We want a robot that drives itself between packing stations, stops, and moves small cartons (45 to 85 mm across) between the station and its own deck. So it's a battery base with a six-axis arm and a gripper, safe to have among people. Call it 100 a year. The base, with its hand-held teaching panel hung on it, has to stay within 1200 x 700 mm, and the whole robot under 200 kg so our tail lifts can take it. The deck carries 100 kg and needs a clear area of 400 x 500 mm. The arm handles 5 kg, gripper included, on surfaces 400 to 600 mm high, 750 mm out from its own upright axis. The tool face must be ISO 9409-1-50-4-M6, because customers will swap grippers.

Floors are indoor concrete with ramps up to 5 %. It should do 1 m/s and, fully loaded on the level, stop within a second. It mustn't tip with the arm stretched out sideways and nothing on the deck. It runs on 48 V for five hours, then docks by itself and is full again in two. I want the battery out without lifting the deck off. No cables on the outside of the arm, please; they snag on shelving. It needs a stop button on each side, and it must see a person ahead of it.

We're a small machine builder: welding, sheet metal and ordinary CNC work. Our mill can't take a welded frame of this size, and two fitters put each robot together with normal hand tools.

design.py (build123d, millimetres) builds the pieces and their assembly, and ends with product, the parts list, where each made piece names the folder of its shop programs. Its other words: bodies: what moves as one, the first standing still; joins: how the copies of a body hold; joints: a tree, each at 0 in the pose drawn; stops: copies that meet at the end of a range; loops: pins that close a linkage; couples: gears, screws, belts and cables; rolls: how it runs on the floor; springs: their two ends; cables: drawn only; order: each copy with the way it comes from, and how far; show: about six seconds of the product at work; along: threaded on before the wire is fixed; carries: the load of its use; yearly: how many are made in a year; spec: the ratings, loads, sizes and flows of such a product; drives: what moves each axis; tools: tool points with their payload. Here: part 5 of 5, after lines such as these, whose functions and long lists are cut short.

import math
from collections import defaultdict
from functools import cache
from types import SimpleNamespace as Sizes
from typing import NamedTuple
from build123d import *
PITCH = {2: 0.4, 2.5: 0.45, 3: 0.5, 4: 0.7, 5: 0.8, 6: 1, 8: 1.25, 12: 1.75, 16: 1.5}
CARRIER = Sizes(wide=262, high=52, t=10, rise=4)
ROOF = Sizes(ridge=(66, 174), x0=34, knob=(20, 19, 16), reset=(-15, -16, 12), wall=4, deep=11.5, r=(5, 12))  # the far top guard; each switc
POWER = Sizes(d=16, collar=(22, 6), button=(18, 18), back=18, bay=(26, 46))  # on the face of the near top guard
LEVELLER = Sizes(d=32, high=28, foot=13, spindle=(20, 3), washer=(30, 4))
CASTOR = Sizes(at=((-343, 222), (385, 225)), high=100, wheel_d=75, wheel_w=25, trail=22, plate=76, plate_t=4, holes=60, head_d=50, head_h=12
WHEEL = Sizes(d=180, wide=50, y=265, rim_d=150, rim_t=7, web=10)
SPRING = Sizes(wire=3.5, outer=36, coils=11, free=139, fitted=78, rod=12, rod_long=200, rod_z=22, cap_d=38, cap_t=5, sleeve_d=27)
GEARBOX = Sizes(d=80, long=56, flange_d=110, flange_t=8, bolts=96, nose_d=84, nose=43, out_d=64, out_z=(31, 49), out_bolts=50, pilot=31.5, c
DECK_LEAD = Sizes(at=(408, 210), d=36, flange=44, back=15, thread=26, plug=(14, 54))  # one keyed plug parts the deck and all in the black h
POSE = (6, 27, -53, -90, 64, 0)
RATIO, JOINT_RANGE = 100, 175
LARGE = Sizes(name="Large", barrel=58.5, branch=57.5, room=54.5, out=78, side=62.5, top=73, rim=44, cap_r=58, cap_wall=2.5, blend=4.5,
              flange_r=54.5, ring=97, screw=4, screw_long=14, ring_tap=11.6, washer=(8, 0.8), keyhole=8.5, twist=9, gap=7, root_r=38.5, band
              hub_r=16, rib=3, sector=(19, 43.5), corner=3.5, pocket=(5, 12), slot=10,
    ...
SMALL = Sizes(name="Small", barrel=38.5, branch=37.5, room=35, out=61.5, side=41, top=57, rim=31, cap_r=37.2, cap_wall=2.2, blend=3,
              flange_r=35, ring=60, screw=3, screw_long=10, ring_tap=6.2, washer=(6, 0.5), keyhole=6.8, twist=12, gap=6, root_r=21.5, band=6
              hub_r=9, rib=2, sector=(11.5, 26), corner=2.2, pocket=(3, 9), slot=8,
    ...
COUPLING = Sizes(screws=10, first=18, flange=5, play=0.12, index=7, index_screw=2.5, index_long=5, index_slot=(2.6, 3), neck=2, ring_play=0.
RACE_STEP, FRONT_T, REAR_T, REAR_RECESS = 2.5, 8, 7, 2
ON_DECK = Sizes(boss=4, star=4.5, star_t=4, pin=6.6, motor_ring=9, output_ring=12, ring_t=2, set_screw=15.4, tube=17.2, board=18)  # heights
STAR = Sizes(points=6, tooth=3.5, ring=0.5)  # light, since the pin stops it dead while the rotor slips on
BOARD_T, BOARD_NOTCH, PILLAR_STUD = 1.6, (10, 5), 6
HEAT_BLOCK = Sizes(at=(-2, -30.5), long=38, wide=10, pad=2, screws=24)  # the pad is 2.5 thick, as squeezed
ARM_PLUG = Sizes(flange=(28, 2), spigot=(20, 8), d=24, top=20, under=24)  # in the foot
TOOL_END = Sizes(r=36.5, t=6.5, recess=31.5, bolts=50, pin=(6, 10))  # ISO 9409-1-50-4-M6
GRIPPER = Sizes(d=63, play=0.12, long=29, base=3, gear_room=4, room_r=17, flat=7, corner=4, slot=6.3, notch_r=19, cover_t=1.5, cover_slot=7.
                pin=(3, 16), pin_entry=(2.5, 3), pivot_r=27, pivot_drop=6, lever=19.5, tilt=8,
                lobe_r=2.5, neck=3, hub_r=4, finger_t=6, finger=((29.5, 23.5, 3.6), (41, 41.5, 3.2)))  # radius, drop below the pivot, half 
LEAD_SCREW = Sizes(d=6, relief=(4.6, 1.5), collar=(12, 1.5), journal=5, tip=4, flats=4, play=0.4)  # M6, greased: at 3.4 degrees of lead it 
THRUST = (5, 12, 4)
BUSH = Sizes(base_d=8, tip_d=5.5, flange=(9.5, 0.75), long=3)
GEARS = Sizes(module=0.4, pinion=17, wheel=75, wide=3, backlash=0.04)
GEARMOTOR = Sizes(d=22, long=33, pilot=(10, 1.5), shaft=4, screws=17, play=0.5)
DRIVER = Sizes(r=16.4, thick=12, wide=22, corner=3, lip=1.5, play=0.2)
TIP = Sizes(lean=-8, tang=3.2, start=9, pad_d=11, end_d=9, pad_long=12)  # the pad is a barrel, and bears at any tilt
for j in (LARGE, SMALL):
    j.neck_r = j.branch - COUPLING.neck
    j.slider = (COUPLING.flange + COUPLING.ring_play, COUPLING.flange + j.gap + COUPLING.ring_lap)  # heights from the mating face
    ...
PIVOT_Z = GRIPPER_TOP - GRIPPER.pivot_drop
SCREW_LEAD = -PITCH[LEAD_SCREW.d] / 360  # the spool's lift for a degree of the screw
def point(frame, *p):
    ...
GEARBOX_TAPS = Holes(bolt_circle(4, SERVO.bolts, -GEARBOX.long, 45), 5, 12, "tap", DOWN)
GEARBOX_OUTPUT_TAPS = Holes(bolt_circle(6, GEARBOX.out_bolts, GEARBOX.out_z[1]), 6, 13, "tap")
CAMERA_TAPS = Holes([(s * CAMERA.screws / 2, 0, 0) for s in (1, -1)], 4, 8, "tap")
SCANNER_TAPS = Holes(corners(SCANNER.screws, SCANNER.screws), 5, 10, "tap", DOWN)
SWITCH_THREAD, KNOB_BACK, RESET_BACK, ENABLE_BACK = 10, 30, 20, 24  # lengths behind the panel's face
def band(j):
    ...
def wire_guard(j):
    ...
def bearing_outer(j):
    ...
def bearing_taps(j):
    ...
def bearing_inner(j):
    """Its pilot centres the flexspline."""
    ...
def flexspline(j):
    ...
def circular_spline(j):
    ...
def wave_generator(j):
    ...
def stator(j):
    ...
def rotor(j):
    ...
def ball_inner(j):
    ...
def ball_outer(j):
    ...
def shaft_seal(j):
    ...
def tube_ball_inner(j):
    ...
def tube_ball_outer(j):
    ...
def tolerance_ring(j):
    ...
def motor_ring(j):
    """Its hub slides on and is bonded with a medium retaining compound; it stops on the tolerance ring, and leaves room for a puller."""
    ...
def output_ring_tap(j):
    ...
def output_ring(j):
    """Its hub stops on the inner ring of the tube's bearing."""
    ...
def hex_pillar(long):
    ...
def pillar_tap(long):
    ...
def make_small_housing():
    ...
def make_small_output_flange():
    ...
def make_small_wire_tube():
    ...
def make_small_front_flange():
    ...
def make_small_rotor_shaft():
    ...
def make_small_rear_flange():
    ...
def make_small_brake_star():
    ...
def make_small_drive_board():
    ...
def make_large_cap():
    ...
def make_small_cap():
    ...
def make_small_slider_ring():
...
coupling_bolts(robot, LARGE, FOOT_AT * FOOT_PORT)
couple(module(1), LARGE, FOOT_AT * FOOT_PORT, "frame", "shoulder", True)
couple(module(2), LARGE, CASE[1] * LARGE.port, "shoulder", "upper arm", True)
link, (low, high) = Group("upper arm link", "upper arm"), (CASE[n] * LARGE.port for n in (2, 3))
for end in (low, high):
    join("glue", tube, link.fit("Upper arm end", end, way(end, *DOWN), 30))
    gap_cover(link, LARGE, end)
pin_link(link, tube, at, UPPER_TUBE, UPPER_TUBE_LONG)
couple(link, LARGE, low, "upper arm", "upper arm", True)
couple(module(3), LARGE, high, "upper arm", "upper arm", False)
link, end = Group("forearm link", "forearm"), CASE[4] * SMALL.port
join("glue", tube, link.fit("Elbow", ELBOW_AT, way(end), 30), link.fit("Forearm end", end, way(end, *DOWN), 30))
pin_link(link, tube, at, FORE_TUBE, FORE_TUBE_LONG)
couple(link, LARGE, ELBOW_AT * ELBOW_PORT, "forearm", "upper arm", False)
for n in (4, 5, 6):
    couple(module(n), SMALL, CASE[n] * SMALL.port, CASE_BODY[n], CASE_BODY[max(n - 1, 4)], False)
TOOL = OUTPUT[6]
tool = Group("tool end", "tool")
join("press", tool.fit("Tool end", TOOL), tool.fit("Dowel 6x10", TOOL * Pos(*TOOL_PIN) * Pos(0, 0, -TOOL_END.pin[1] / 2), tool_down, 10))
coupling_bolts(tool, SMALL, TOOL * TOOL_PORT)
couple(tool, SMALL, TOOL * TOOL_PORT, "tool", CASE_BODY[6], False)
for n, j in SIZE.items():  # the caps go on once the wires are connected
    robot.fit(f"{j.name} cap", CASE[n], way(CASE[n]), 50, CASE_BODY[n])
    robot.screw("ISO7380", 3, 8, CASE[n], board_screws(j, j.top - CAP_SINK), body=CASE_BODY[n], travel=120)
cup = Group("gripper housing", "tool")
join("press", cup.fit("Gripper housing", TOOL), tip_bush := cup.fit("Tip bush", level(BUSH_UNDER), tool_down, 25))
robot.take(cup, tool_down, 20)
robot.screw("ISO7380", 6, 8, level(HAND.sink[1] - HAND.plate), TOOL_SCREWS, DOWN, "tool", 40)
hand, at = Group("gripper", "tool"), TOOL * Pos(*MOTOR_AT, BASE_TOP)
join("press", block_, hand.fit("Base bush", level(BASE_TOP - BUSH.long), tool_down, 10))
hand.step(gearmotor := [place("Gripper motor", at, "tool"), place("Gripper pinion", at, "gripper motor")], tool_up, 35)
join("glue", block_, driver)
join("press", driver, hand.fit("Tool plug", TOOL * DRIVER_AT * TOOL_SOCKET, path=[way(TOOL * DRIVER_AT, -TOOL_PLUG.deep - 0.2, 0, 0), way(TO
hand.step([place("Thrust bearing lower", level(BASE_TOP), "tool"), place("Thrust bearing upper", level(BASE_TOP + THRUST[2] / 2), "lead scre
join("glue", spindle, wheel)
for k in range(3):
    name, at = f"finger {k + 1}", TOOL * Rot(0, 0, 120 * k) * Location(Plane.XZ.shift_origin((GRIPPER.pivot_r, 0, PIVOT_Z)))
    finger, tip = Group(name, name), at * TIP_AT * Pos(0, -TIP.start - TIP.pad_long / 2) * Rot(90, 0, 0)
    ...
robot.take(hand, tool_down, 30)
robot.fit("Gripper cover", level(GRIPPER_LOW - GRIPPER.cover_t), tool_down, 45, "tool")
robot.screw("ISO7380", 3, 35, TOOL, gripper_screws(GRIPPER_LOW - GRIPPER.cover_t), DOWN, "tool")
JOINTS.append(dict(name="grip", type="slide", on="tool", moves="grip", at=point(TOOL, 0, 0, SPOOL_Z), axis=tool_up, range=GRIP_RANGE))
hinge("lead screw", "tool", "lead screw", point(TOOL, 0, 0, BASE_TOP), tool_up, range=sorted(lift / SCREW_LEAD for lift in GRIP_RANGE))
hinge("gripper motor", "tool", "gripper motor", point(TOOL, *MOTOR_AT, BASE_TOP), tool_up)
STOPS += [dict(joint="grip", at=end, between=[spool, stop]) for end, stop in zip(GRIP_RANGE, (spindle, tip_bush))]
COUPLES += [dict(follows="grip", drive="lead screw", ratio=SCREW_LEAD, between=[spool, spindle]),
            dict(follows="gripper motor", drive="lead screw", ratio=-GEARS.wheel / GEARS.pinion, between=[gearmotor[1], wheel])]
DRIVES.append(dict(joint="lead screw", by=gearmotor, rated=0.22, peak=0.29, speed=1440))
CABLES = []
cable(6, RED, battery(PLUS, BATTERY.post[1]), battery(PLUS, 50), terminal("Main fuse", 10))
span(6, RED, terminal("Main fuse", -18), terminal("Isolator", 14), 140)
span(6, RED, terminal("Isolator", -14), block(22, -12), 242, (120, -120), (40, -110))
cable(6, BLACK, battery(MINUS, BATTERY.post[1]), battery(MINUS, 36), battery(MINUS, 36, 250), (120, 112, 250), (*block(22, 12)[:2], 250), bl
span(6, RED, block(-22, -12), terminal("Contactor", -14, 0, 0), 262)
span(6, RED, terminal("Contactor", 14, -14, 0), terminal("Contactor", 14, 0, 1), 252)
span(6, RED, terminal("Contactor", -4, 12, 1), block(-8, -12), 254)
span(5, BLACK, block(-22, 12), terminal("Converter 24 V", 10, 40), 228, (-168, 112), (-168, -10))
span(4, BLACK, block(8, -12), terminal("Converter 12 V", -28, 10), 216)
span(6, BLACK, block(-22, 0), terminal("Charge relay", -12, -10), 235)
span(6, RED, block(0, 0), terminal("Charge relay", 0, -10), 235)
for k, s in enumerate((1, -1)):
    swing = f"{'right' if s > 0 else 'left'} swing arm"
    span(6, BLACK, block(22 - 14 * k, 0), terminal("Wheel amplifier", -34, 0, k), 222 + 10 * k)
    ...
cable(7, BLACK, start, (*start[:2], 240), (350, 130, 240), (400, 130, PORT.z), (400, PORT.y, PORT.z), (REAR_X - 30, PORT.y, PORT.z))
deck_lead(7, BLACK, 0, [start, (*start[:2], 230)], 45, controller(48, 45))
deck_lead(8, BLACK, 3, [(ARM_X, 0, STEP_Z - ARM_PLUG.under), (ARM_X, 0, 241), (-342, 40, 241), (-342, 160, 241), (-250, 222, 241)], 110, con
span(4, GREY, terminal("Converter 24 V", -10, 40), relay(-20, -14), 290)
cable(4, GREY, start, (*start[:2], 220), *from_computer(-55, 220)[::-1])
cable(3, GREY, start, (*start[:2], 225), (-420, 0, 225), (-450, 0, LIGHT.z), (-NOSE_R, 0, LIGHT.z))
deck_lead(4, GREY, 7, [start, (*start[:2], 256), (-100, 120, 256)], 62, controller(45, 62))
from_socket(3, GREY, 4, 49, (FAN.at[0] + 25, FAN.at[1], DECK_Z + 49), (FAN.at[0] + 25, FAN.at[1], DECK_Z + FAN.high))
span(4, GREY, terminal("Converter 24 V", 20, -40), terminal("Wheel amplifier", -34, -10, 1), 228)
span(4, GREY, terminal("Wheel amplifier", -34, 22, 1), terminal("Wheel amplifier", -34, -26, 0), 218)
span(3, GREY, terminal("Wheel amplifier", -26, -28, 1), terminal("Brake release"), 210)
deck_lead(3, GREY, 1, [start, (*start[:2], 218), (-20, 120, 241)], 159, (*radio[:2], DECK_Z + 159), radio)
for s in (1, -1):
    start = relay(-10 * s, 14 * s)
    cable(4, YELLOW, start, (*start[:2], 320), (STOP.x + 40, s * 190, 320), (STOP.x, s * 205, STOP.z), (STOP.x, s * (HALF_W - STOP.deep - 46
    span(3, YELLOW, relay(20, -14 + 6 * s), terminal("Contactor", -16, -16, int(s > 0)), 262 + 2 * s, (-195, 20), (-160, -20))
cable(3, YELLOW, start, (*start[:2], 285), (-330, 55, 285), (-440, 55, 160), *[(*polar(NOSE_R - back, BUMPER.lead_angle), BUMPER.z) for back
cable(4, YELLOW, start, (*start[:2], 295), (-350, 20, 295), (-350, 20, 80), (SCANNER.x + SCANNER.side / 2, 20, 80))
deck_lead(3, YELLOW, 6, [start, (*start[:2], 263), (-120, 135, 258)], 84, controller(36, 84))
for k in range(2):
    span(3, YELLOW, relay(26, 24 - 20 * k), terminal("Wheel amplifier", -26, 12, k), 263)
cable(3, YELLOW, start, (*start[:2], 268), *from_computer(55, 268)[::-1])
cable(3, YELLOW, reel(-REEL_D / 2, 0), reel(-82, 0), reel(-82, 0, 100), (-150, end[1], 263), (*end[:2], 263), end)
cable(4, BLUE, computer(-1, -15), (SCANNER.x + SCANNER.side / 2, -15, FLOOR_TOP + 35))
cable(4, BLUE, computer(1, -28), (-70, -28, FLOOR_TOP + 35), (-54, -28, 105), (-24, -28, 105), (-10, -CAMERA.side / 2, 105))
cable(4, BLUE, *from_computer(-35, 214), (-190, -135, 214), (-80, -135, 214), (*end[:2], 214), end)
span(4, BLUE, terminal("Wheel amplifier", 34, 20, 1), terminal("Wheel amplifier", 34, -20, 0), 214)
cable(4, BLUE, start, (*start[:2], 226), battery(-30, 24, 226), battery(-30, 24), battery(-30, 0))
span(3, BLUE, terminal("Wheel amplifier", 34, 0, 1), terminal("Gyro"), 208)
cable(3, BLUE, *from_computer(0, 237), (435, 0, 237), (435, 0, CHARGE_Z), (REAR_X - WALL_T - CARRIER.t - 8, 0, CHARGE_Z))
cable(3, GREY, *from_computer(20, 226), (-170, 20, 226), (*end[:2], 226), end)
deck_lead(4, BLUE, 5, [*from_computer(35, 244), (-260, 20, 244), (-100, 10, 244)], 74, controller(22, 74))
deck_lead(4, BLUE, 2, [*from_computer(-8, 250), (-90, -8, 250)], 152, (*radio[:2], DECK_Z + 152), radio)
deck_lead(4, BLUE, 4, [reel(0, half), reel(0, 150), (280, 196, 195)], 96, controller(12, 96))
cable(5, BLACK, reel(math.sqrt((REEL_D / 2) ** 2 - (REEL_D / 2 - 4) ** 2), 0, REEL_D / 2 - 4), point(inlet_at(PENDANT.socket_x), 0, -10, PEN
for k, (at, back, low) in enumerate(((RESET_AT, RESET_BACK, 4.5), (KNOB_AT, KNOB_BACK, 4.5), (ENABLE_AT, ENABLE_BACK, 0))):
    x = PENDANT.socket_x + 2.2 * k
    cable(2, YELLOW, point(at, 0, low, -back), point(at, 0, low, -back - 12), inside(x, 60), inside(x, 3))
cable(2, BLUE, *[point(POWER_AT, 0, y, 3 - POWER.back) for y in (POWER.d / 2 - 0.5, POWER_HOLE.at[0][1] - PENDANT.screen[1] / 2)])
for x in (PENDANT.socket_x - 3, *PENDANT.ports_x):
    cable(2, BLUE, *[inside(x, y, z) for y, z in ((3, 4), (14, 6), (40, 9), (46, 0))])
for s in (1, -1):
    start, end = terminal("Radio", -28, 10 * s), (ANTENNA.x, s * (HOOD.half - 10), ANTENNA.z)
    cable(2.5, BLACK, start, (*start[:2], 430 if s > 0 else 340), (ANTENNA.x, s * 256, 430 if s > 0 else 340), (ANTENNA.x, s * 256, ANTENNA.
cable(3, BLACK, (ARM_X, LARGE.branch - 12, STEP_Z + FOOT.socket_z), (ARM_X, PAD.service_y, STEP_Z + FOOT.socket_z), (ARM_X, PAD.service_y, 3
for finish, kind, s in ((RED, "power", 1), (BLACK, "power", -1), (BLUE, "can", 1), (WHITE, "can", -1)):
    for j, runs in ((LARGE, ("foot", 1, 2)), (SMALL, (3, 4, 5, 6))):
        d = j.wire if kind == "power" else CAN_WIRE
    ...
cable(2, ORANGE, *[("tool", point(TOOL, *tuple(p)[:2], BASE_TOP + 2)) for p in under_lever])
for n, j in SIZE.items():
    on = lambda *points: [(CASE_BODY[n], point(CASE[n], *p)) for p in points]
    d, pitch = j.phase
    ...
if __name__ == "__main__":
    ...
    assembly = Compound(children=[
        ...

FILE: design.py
        *[at * piece for piece in [make_forearm_end()] for at in PLACES["Forearm end"]],  # Forearm end
        *[at * piece for piece in [make_small_slider_ring()] for at in PLACES["Small slider ring"]],  # Small slider ring
        *[at * piece for piece in [make_small_housing()] for at in PLACES["Small housing"]],  # Small housing
        *[at * piece for piece in [diamond_pin(*SMALL.dowel)] for at in PLACES["Diamond pin 3x10"]],  # Diamond pin 3x10
        *[at * piece for piece in [pin(*SMALL.dowel)] for at in PLACES["Dowel 3x10"]],  # Dowel 3x10
        *[at * piece for piece in [bearing_inner(SMALL)] for at in PLACES["Small bearing inner"]],  # Small bearing inner
        *[at * piece for piece in [bearing_outer(SMALL)] for at in PLACES["Small bearing outer"]],  # Small bearing outer
        *[at * piece for piece in [flexspline(SMALL)] for at in PLACES["Small flexspline"]],  # Small flexspline
        *[at * piece for piece in [circular_spline(SMALL)] for at in PLACES["Small circular spline"]],  # Small circular spline
        *[at * piece for piece in [make_small_front_flange()] for at in PLACES["Small front flange"]],  # Small front flange
        *[at * piece for piece in [shaft_seal(SMALL)] for at in PLACES["Small shaft seal"]],  # Small shaft seal
        *[at * piece for piece in [ball_outer(SMALL)] for at in PLACES["Small ball outer"]],  # Small ball outer
        *[at * piece for piece in [ball_inner(SMALL)] for at in PLACES["Small ball inner"]],  # Small ball inner
        *[at * piece for piece in [make_small_rotor_shaft()] for at in PLACES["Small rotor shaft"]],  # Small rotor shaft
        *[at * piece for piece in [wave_generator(SMALL)] for at in PLACES["Small wave generator"]],  # Small wave generator
        *[at * piece for piece in [rotor(SMALL)] for at in PLACES["Small rotor"]],  # Small rotor
        *[at * piece for piece in [tube_ball_outer(SMALL)] for at in PLACES["Small tube bearing outer"]],  # Small tube bearing outer
        *[at * piece for piece in [tube_ball_inner(SMALL)] for at in PLACES["Small tube bearing inner"]],  # Small tube bearing inner
        *[at * piece for piece in [screw("ISO4762", 3, 40)] for at in PLACES["Cap screw M3x40"]],  # Cap screw M3x40
        *[at * piece for piece in [stator(SMALL)] for at in PLACES["Small stator"]],  # Small stator
        *[at * piece for piece in [make_small_rear_flange()] for at in PLACES["Small rear flange"]],  # Small rear flange
        *[at * piece for piece in [tolerance_ring(SMALL)] for at in PLACES["Small tolerance ring"]],  # Small tolerance ring
        *[at * piece for piece in [make_small_brake_star()] for at in PLACES["Small brake star"]],  # Small brake star
        *[at * piece for piece in [motor_ring(SMALL)] for at in PLACES["Small motor encoder ring"]],  # Small motor encoder ring
        *[at * piece for piece in [make_small_output_flange()] for at in PLACES["Small output flange"]],  # Small output flange

        *[at * piece for piece in [make_small_wire_tube()] for at in PLACES["Small wire tube"]],  # Small wire tube
        *[at * piece for piece in [wire_guard(SMALL)] for at in PLACES["Small wire guard"]],  # Small wire guard
        *[at * piece for piece in [screw("ISO10642", 4, 16)] for at in PLACES["Countersunk screw M4x16"]],  # Countersunk screw M4x16
        *[at * piece for piece in [output_ring(SMALL)] for at in PLACES["Small output encoder ring"]],  # Small output encoder ring
        *[at * piece for piece in [make_small_drive_board()] for at in PLACES["Small drive board"]],  # Small drive board
        *[at * piece for piece in [hex_pillar(SMALL.cap_pillar)] for at in PLACES["Small cap pillar"]],  # Small cap pillar
        *[at * piece for piece in [coupling_screw(SMALL)] for at in PLACES["Hex screw M3x10"]],  # Hex screw M3x10
        *[at * piece for piece in [band(SMALL)] for at in PLACES["Small band"]],  # Small band
        *[at * piece for piece in [make_tool_end()] for at in PLACES["Tool end"]],  # Tool end
        *[at * piece for piece in [pin(*TOOL_END.pin)] for at in PLACES["Dowel 6x10"]],  # Dowel 6x10
        *[at * piece for piece in [make_large_cap()] for at in PLACES["Large cap"]],  # Large cap
        *[at * piece for piece in [screw("ISO7380", 3, 8)] for at in PLACES["Button screw M3x8"]],  # Button screw M3x8
        *[at * piece for piece in [make_small_cap()] for at in PLACES["Small cap"]],  # Small cap
        *[at * piece for piece in [make_gripper_housing()] for at in PLACES["Gripper housing"]],  # Gripper housing
        *[at * piece for piece in [make_tip_bush()] for at in PLACES["Tip bush"]],  # Tip bush
        *[at * piece for piece in [screw("ISO7380", 6, 8)] for at in PLACES["Button screw M6x8"]],  # Button screw M6x8
        *[at * piece for piece in [make_gripper_body()] for at in PLACES["Gripper body"]],  # Gripper body
        *[at * piece for piece in [make_base_bush()] for at in PLACES["Base bush"]],  # Base bush
        *[at * piece for piece in [make_gripper_motor()] for at in PLACES["Gripper motor"]],  # Gripper motor
        *[at * piece for piece in [make_gripper_pinion()] for at in PLACES["Gripper pinion"]],  # Gripper pinion
        *[at * piece for piece in [screw("ISO4762", 2, 6)] for at in PLACES["Cap screw M2x6"]],  # Cap screw M2x6
        *[at * piece for piece in [make_gripper_driver()] for at in PLACES["Gripper driver"]],  # Gripper driver
        *[at * piece for piece in [make_tool_plug()] for at in PLACES["Tool plug"]],  # Tool plug
        *[at * piece for piece in [thrust_race(0.2)] for at in PLACES["Thrust bearing lower"]],  # Thrust bearing lower
        *[at * piece for piece in [thrust_race(0)] for at in PLACES["Thrust bearing upper"]],  # Thrust bearing upper
        *[at * piece for piece in [make_lead_screw()] for at in PLACES["Lead screw"]],  # Lead screw
        *[at * piece for piece in [make_gripper_gear()] for at in PLACES["Gripper gear"]],  # Gripper gear
        *[at * piece for piece in [make_finger_spool()] for at in PLACES["Finger spool"]],  # Finger spool
        *[at * piece for piece in [make_finger()] for at in PLACES["Finger"]],  # Finger
        *[at * piece for piece in [make_finger_pad()] for at in PLACES["Finger pad"]],  # Finger pad
        *[at * piece for piece in [pin(*GRIPPER.pin)] for at in PLACES["Dowel 3x16"]],  # Dowel 3x16
        *[at * piece for piece in [make_gripper_cover()] for at in PLACES["Gripper cover"]],  # Gripper cover
        *[at * piece for piece in [screw("ISO7380", 3, 35)] for at in PLACES["Button screw M3x35"]],  # Button screw M3x35
    ])

# ================================================================ the product
BLUE_PAINT, ORANGE_PAINT, FRAME_PAINT, BLACK_PAINT = "#3f82c4 paint", "#c8602f paint", "dark grey paint", "#1d1d1f paint"
STEEL, ALUMINIUM = "mild steel S235", "aluminium 6061-T6"
PIECES = {}


def made(material, finish, *names, **more):
    for name in names:
        PIECES[name] = dict(folder=name.lower().replace(" ", "_"), material=material, finish=finish, **more)


def bought(what, material, finish, parts, **more):
    """parts: each piece of the unit, with its grams."""
    for name, grams in parts.items():
        PIECES[name] = dict(bought=what, material=material, finish=finish, grams=grams, **more)


def tapped(*patterns):
    return [{"male": False, "d": h.d, "pitch": h.lead, "from": p, "to": tuple(Vector(p) - Vector(h.up) * h.depth)} for h in patterns for p in h.at]


def thread(male, d, pitch, z0, z1):
    return [{"male": male, "d": d, "pitch": pitch, "from": (0, 0, z0), "to": (0, 0, z1)}]


made(STEEL, FRAME_PAINT, "Floor", "Pedestal post", "Post cap", "Pedestal top", "Gusset", "Castor bridge", "Pivot lug", "Deck post", "Deck rail")
made(STEEL, BLUE_PAINT, "Shell wall", "Riser", "Pendant holder", "Shell lug", "Hatch catch", "Stop bracket", "Hatch", "Hatch ledge")
made(STEEL, "zinc steel", "Battery strap", "Battery stop", "Camera bracket")
made(STEEL, "blackened steel", "Gripper cover", "Foot pad")
made("rubber NBR", "black rubber", "Finger pad")
made("alloy steel 42CrMo4", "blackened steel", "Finger")
made("steel C45", "zinc steel", "Pivot pin")
made("free-cutting steel 11SMnPb30", "zinc steel", "Spring cap", "Droop stop", "Hanger stud")
made("spring steel", "blackened steel", "Drive spring")
made("phosphor bronze", "bronze", "Finger spool", threads=tapped(SPOOL_TAP))
made("stainless steel 303", "stainless steel", "Lead screw", threads=thread(True, LEAD_SCREW.d, PITCH[LEAD_SCREW.d], *LEAD_THREAD))
made("brass C360", "brass", "Gripper gear")
made("aluminium 5052-H32", BLUE_PAINT, "Deck", "Step top")
made("aluminium 5052-H32", "aluminium", "Tray")
made(ALUMINIUM, "aluminium", "Swing arm", "Tray pillar", "Heat block")
made(ALUMINIUM, BLACK_PAINT, "Wheel hub", "Foot", "Tool end", "Gripper housing", "Gripper body")
made(ALUMINIUM, ORANGE_PAINT, "Upper arm end", "Upper arm tube", "Forearm end", "Forearm tube")
made("aluminium A356", ORANGE_PAINT, "Elbow")
made("HDPE", "#202020 plastic", "Hood")
made("acetal (POM)", "#2b2b2b plastic", "Charge bezel")
made("phenolic laminate", "#2b2b2b plastic", "Contact carrier")
made("brass C360", "brass", "Charge contact")
made("acetal (POM)", "#c9c21c plastic", "Stop cup")
made("acetal (POM)", "#4a8fd6 plastic", "Pendant front", "Pendant back")
for j in (LARGE, SMALL):
    size, (outer, inner, spline, cup, wave, coils, magnets) = j.name + " ", j.grams
    made("aluminium A356", ORANGE_PAINT, size + "housing")
    made(ALUMINIUM, "aluminium", size + "output flange", size + "front flange", size + "rear flange")
    made("alloy steel 42CrMo4", "blackened steel", size + "rotor shaft")
    made("stainless steel 304", "stainless steel", size + "wire tube")
    made("alloy steel 42CrMo4", "blackened steel", size + "brake star")
    made("acetal (POM)", "#c8602f plastic", size + "slider ring")
    made("ABS", "#202020 plastic", size + "cap")
    made("FR4", "green plastic", size + "drive board")
    race = f"crossed roller bearing {j.bearing[0]} x {j.bearing[1]} x {j.bearing[2] + RACE_STEP}, sealed, with a pilot for the flexspline and dowel holes"
    bought(race, "steel", "steel", {size + "bearing outer": outer})
    bought(race, "steel", "steel", {size + "bearing inner": inner}, threads=tapped(*bearing_taps(j)))
    bought(f"strain wave reducer set, size {j.size}, {RATIO}:1", "steel", "steel", {size + "circular spline": spline, size + "flexspline": cup, size + "wave generator": wave})
    bought("diamond locating pin {} x {}, hardened, shank m6, head g6".format(*j.dowel), "steel", "steel", {"Diamond pin {}x{}".format(*j.dowel): round(j.dowel[0] ** 2 * j.dowel[1] / 190, 1)})
    bought(f"frameless motor {j.motor}", "steel", "copper", {size + "stator": coils})
    bought(f"frameless motor {j.motor}", "steel", "steel", {size + "rotor": magnets})
    PIECES[size + "ball outer"] = PIECES[size + "ball inner"] = dict(bought=f"BEARING {6805 if j is LARGE else 6802}")
    bought(f"shaft seal {j.ball[0]} x {j.seal[0]} x {j.seal[1]}", "rubber NBR", "black rubber", {size + "shaft seal": j.seal[1] - 1})
    bought("thin ball bearing {} x {} x {}, sealed".format(*j.tube_ball), "steel", "steel", {size + "tube bearing outer": round(j.tube_ball[1] ** 2 / 220, 1), size + "tube bearing inner": round(j.tube_ball[0] ** 2 / 130, 1)})
    bought(f"hexagon screw with captive washer M{j.screw} x {j.screw_long}, class 10.9", "steel", "zinc steel", {f"Hex screw M{j.screw}x{j.screw_long}": round(j.screw ** 3 / 30, 1)},
           threads=thread(True, j.screw, PITCH[j.screw], 0, j.washer[1] - j.screw_long))
    bought(f"tolerance ring {j.shaft_end} x {j.shaft_end + 2 * STAR.ring:g} x {ON_DECK.star_t}, slips at {j.slip} N m", "stainless spring steel 301", "stainless steel", {size + "tolerance ring": 1})
    bought(f"rubber edge guard for {j.tube_ball[0]} tube", "rubber EPDM", "black rubber", {size + "wire guard": round(j.tube[0] / 200, 2)})
    bought(f"silicone band {2 * j.neck_r:g} x {j.band:g} x {COUPLING.neck}", "silicone", "#c8602f rubber", {size + "band": round(j.neck_r * j.band / 67)})
    bought(f"magnetic scale ring {2 * j.star_r + 1} x {j.shaft_end} on a plain hub for bonding, incremental", "steel", "dark grey plastic", {size + "motor encoder ring": j.star_r - 4})
    bought(f"magnetic scale ring {2 * j.star_r + 1} x {j.tube_ball[0]} on a set-screw hub, absolute", "steel", "dark grey plastic", {size + "output encoder ring": j.star_r + 2}, threads=tapped(output_ring_tap(j)))
for name, long in (("Board pillar", ON_DECK.board), ("Large cap pillar", LARGE.cap_pillar), ("Small cap pillar", SMALL.cap_pillar)):
    bought(f"hex pillar M3 x {long}, male and female", "brass", "nickel", {name: round(long / 5 + 0.3, 1)}, threads=tapped(pillar_tap(long)) + thread(True, 3, PITCH[3], 0, -PILLAR_STUD))
bought("pull solenoid with sprung, hardened 4 mm locking pin, 12 V 2 W", "steel", "zinc steel", {"Brake solenoid": 13, "Brake pin": 3})
bought(f"insulating thermal gap pad {HEAT_BLOCK.long} x {HEAT_BLOCK.wide} x 2.5, 3 W/mK, self-adhesive", "silicone", "grey rubber", {"Gap pad": 2.5})
bought("encoder read head, two tracks, 3.3 V", "PBT-GF30", "black plastic", {"Encoder reader": 4})
HAND_MOTOR = f"brushless gear motor {GEARMOTOR.d} x {GEARMOTOR.long}, 6.6:1, 24 V 6 W, 0.055 N m at 1060 rpm, with Hall sensors and a pinion of {GEARS.pinion} teeth"
bought(HAND_MOTOR, "steel", "steel", {"Gripper motor": 56}, threads=tapped(GEARMOTOR_TAPS))
bought(HAND_MOTOR, "steel", "steel", {"Gripper pinion": 4})
bought(f"potted brushless driver module {GRIPPER.long} x {DRIVER.wide} x {DRIVER.thick}, 48 V 1 A, CAN", "PBT-GF30", "black plastic", {"Gripper driver": 12})
bought("thrust ball bearing {} x {} x {}".format(*THRUST), "steel", "steel", {"Thrust bearing lower": 1, "Thrust bearing upper": 1})
bought(f"bronze bush {LEAD_SCREW.journal} x {BUSH.base_d} x {BUSH.long}", "sintered bronze", "bronze", {"Base bush": 0.6})
bought(f"flanged bronze bush {LEAD_SCREW.tip} x {BUSH.tip_d} x {BUSH.long}", "sintered bronze", "bronze", {"Tip bush": 0.5})
REDUCER = f"planetary wheel gearbox {GEARBOX.ratio}:1 with output bearing"
bought(REDUCER, "steel", "blackened steel", {"Gearbox case": 2000}, threads=tapped(GEARBOX_TAPS))
bought(REDUCER, "steel", "steel", {"Gearbox output": 900}, threads=tapped(GEARBOX_OUTPUT_TAPS))
bought(REDUCER, "steel", "steel", {"Gearbox input": 250})
bought("servo motor 60 frame, 48 V 400 W 11 A, 1.27 N m, with encoder and power-off brake", "aluminium", "black paint", {"Servo case": 1400, "Servo rotor": 500})
bought(f"polyurethane tread ring {WHEEL.d} x {WHEEL.wide} x {WHEEL.rim_d}, for bonding", "TPU", "#33302c rubber", {"Tyre": 900})
CASTOR_NAME = f"swivel castor {CASTOR.wheel_d} mm, 150 kg"
bought(CASTOR_NAME, "steel", "zinc steel", {"Castor plate": 190, "Castor fork": 330})
bought(CASTOR_NAME, "TPU", "dark grey rubber", {"Castor wheel": 240})
bought(f"levelling element {LEVELLER.d} x {LEVELLER.high} with spherical washer, for M8", "steel", "zinc steel", {"Levelling element": 140})
bought("flanged bronze bush 16 x 20 x 16", "sintered bronze", "bronze", {"Pivot bush": 16})
bought("LiFePO4 battery pack 48 V 40 Ah with BMS protection and thermistor", "steel", "#2a3f66 paint", {"Battery": 23000})
for name, what, finish, grams in (
        ("Vehicle computer", "fanless vehicle controller 24 V 25 W", "aluminium", 1600), ("Gyro", "gyro module 24 V 1 W, CAN", "red paint", 60),
        ("Isolator", "battery isolator switch 48 V 100 A", "red plastic", 250), ("Main fuse", "fuse 63 A 80 V in its holder", "black plastic", 120),
        ("Wheel amplifier", "servo amplifier 48 V 15 A, 35 A peak, 24 V logic, with safe stop, brake output and release input, CAN", "black paint", 380), ("Converter 12 V", "DC converter 48 V to 12 V 60 W", "aluminium", 220),
        ("Converter 24 V", "DC converter 48 V to 24 V 200 W", "aluminium", 480), ("Contactor", "DC contactor 100 A, coil 24 V", "black plastic", 350),
        ("Charge relay", "two-pole charging relay 60 A, coil 24 V", "black plastic", 200), ("Distribution block", "fused distribution block 48 V 100 A", "grey plastic", 200),
        ("Arm controller", "arm controller, 24 V 40 W logic, 48 V bus fused and limited to 24 A, with safety inputs", "grey paint", 6000), ("Radio", "Wi-Fi client 12 V 5 W", "grey paint", 200),
        ("Safety controller", "safety controller 24 V, two channels", "yellow plastic", 300), ("Brake release", "brake release switch 24 V 3 A in its box", "yellow plastic", 70),
        ("Pendant reel", "spring cable reel with latch and 4 m of pendant lead, 24 V", "black plastic", 900),
        ("Fan", "fan 60 x 25, 24 V 2 W", "black plastic", 60), ("Light strip", "LED light strip 24 V 8 W, self-adhesive", "#35e6ff plastic", 45),
        ("Pendant screen", "12 inch touch panel computer 24 V 12 W", "#4f86c0 plastic", 900), ("Reset button", "push button 12 mm, 24 V", "#6aa8e6 plastic", 6),
        ("Pendant socket", "angled cable gland 12 mm with strain relief", "black plastic", 6), ("Pendant port", "data socket 8 mm with cap", "black plastic", 2),
        ("Tool plug", "keyed plug, four poles, 48 V 3 A", "white plastic", 0.5)):
    bought(what, "aluminium" if finish == "aluminium" else "steel" if "plastic" not in finish else "PC", finish, {name: grams})
bought("foam tape 30 x 3, self-adhesive", "foam", "black rubber", {"Battery pad": 2})
bought("safety edge 15 x 6, self-adhesive", "rubber EPDM", "black rubber", {"Bumper strip": 90})
bought("tinned crimp lug 10 mm2 for M6", "copper", "nickel", {"Cable lug": 4})
bought("conical spring washer DIN 6796 M6", "spring steel", "zinc steel", {"Spring washer M6": 1.4})
bought("cable bush 12 x 6", "rubber EPDM", "black rubber", {"Lead grommet": 0.5})
bought("cable sleeve 6 x 5", "rubber EPDM", "black rubber", {"Cable sleeve": 0.1})
bought("blind slot grommet 56 x 14", "rubber EPDM", "black rubber", {"Slot grommet": 6})
bought("safety laser scanner 24 V 5 W", "aluminium", "#202020 plastic", {"Laser scanner": 650}, threads=tapped(SCANNER_TAPS))
bought("floor code camera with ring light, 24 V 6 W", "aluminium", "black paint", {"Floor camera": 180}, threads=tapped(CAMERA_TAPS))
bought("infrared docking sensor M12, 24 V", "PC", "black plastic", {"Docking sensor": 15}, threads=thread(True, 12, 1, 0, -CARRIER.t - 8))
bought("emergency stop switch 22 mm, two contacts", "PC", "#c01818 plastic", {"Stop button": 70}, threads=thread(True, 22, 1, 0, -16))
bought("emergency stop switch 16 mm, two contacts", "PC", "#6aa8e6 plastic", {"Pendant knob": 30}, threads=thread(True, 16, 1, -ROOF.wall, -SWITCH_THREAD))
bought("three-position enabling switch 16 mm, two contacts", "PC", "black plastic", {"Enabling switch": 10}, threads=thread(True, 16, 1, 0, -SWITCH_THREAD))
bought("push button 16 mm, 24 V", "PC", "#6aa8e6 plastic", {"Power button": 10}, threads=thread(True, POWER.d, 1, 0, -SWITCH_THREAD))
bought("panel nut M16 x 1", "brass", "nickel", {"Panel nut M16": 4}, threads=thread(False, 16, 1, 0, 4))
bought("keyed panel socket M36, power and signal, 48 V 30 A", "PA6", "black plastic", {"Deck socket": 70}, threads=thread(True, DECK_LEAD.d, 1.5, 0, -DECK_LEAD.thread))
bought("keyed plug with M36 ring, power and signal, 48 V 30 A", "PA6", "black plastic", {"Deck plug": 80}, threads=thread(False, DECK_LEAD.d, 1.5, -DECK_LEAD.plug[0], -DECK_LEAD.thread))
bought("panel nut M36 x 1.5", "brass", "nickel", {"Panel nut M36": 40}, threads=thread(False, DECK_LEAD.d, 1.5, 0, 6))
ARM_RING = (ARM_PLUG.spigot[0], 1, ARM_PLUG.flange[1], ARM_PLUG.flange[1] + ARM_PLUG.spigot[1])
bought("keyed panel socket 22 mm, four poles, 48 V 30 A", "PA6", "black plastic", {"Arm socket": 25}, threads=thread(True, 22, 1, 0, -16) + thread(True, *ARM_RING))
bought("keyed plug with M20 ring, four poles, 48 V 30 A", "PA6", "black plastic", {"Arm plug": 15}, threads=thread(False, *ARM_RING))
bought("touch-proof charging socket 22 mm with cap, 48 V 30 A", "PA6", "black plastic", {"Charge socket": 45}, threads=thread(True, 22, 1, 0, -12))
bought("panel nut M22 x 1", "brass", "nickel", {"Panel nut": 10}, threads=thread(False, 22, 1, 0, 5))
bought("service socket M16 with cap", "aluminium", "black plastic", {"Foot socket": 30}, threads=thread(True, 16, PITCH[16], 0, -12))
bought("Wi-Fi rod antenna, panel mount", "ABS", "black plastic", {"Antenna": 22}, threads=thread(True, 6, 0.75, 0, -10))
bought("panel nut M6 x 0.75", "brass", "brass", {"Antenna nut": 1}, threads=thread(False, 6, 0.75, 0, 3))
PIECES.update({name: dict(bought=what) for name, what in {
    **SCREWS, "Nut M6": "ISO4032 M6", "Washer M5": "ISO7089 M5", "Washer M6": "ISO7089 M6", "Nut M12": "ISO4032 M12", "Spring rod": f"ROD M{SPRING.rod}x{SPRING.rod_long}", "Pivot clip": "DIN6799 12", "Hood insert": "INSERT M4x4",
    "Hatch magnet": "MAGNET 12x3", **{name: name.replace("Dowel", "ISO2338") for name in PLACES if name.startswith("Dowel")}}.items()})


def grip(lift):
    return {"lead screw": round(lift / SCREW_LEAD)}


def pose(*angles):
    return {f"J{n}": angle - drawn for n, (angle, drawn) in enumerate(zip(angles, POSE), 1)}


product = {
    "name": "Mobile picking robot",
    "yearly": 100,
    "pieces": PIECES,
    "bodies": dict(BODIES),
    "joins": JOINS,
    # Each arm joint has its whole range. Not every mix of angles is free: the controller keeps the arm off itself, the base and the floor
    "joints": JOINTS,
    "stops": STOPS,
    "loops": LOOPS,
    "couples": COUPLES,
    "springs": SPRINGS,
    "drives": DRIVES,
    "tools": [{"on": "Gripper body-1", "at": point(TOOL, 0, 0, PIVOT_Z + point(TIP_AT, 0, -TIP.start - TIP.pad_long / 2)[1]), "payload_kg": 5}],  # between the pads
    "rolls": {"along": [-1, 0, 0], "wheels": DRIVE_WHEELS + CASTOR_WHEELS},
    "carries": [{"on": ["Deck-1"], "newtons": 1000}],

    # Rails and what hangs on them:
    #   48 V, 40 Ah battery, 63 A fuse, isolator, distribution block. Unswitched from the block, each on its own fuse: both converters; the hand charging socket, which so wakes
    #     a flat pack; and the charge relay, which the vehicle computer closes only while the docking sensor sees the dock, so that the bare contacts are otherwise dead.
    #   48 V switched by two contactors in series, 60 A peak: the power stages of two wheel amplifiers (11 A each; phase cable, and one for encoder and brake) and the arm bus (24 A).
    #   48 V arm bus, red and black, with CAN, blue and white: from the arm controller by two keyed plugs through each joint's board to the plug of the gripper's driver.
    #     2.5 mm2 up to J3; 0.75 mm2 behind the 10 A fuse on J3's board. The bus carries the motors' power, not their phase current: 3 x 400 + 3 x 60 W at rated torque
    #     and full speed would be 29 A, and the controller holds it to 24.
    #     Each board drives its motor (12 A large, 3 A small), reads both encoder rings, and holds its brake pin back; it makes its own 12 V and 3.3 V.
    #     The gripper's driver feeds its 24 V motor (0.4 A, phases and Hall sensors in one lead), sets the grip by the current, and switches off once the lead screw holds.
    #   24 V, 8 A, unswitched: vehicle computer with camera, gyro and docking sensor, safety controller with scanner and contactor coils, the logic of the arm controller and of both
    #     amplifiers, wheel brakes, pendant, light strip, fan. 12 V, 5 A: radio, whose data go to the vehicle computer.
    #   Stop circuit, yellow, two channels: side buttons, bumper, scanner, and the pendant's knob and (when teaching) enabling switch open the safety controller. It stops both amplifiers
    #     and the arm controller by their own safe inputs, and the drives brake into the battery: 0.83 s from 1.25 m/s. After 1 s both contactors drop and all eight brakes set.
    #     The computers stay on, and the pendant's button resets the stop. The switch behind the near hatch frees the wheel brakes, so that a stopped robot can be pushed.
    "cables": CABLES,
    "order": ORDER,
    "show": [
        {"move": {"roll": 300, **grip(-4), **pose(-40, 15, -53, -110, 52, 0)}, "seconds": 1},
        {"move": {**grip(-8), **pose(-90, -20, -50, -90, 20, 60)}, "seconds": 1},
        {"move": grip(-4.5), "seconds": 0.9},
        {"move": pose(-70, 0, -55, -90, 35, 60), "seconds": 0.5},
        {"move": pose(90, -10, -70, -90, 10, -30), "seconds": 1.3},
        {"move": pose(90, -30, -100, -90, -40, -30), "seconds": 0.7},
        {"move": grip(-7), "seconds": 0.7},
        {"move": {**grip(0), **pose(*POSE)}, "seconds": 1.8},
    ],
    "spec": {"size": [997, 607, None], "grams": 174000, "volts": 48, "run_hours": 5, "mates": [["Tool end-1", "PCD 50"]]},
}
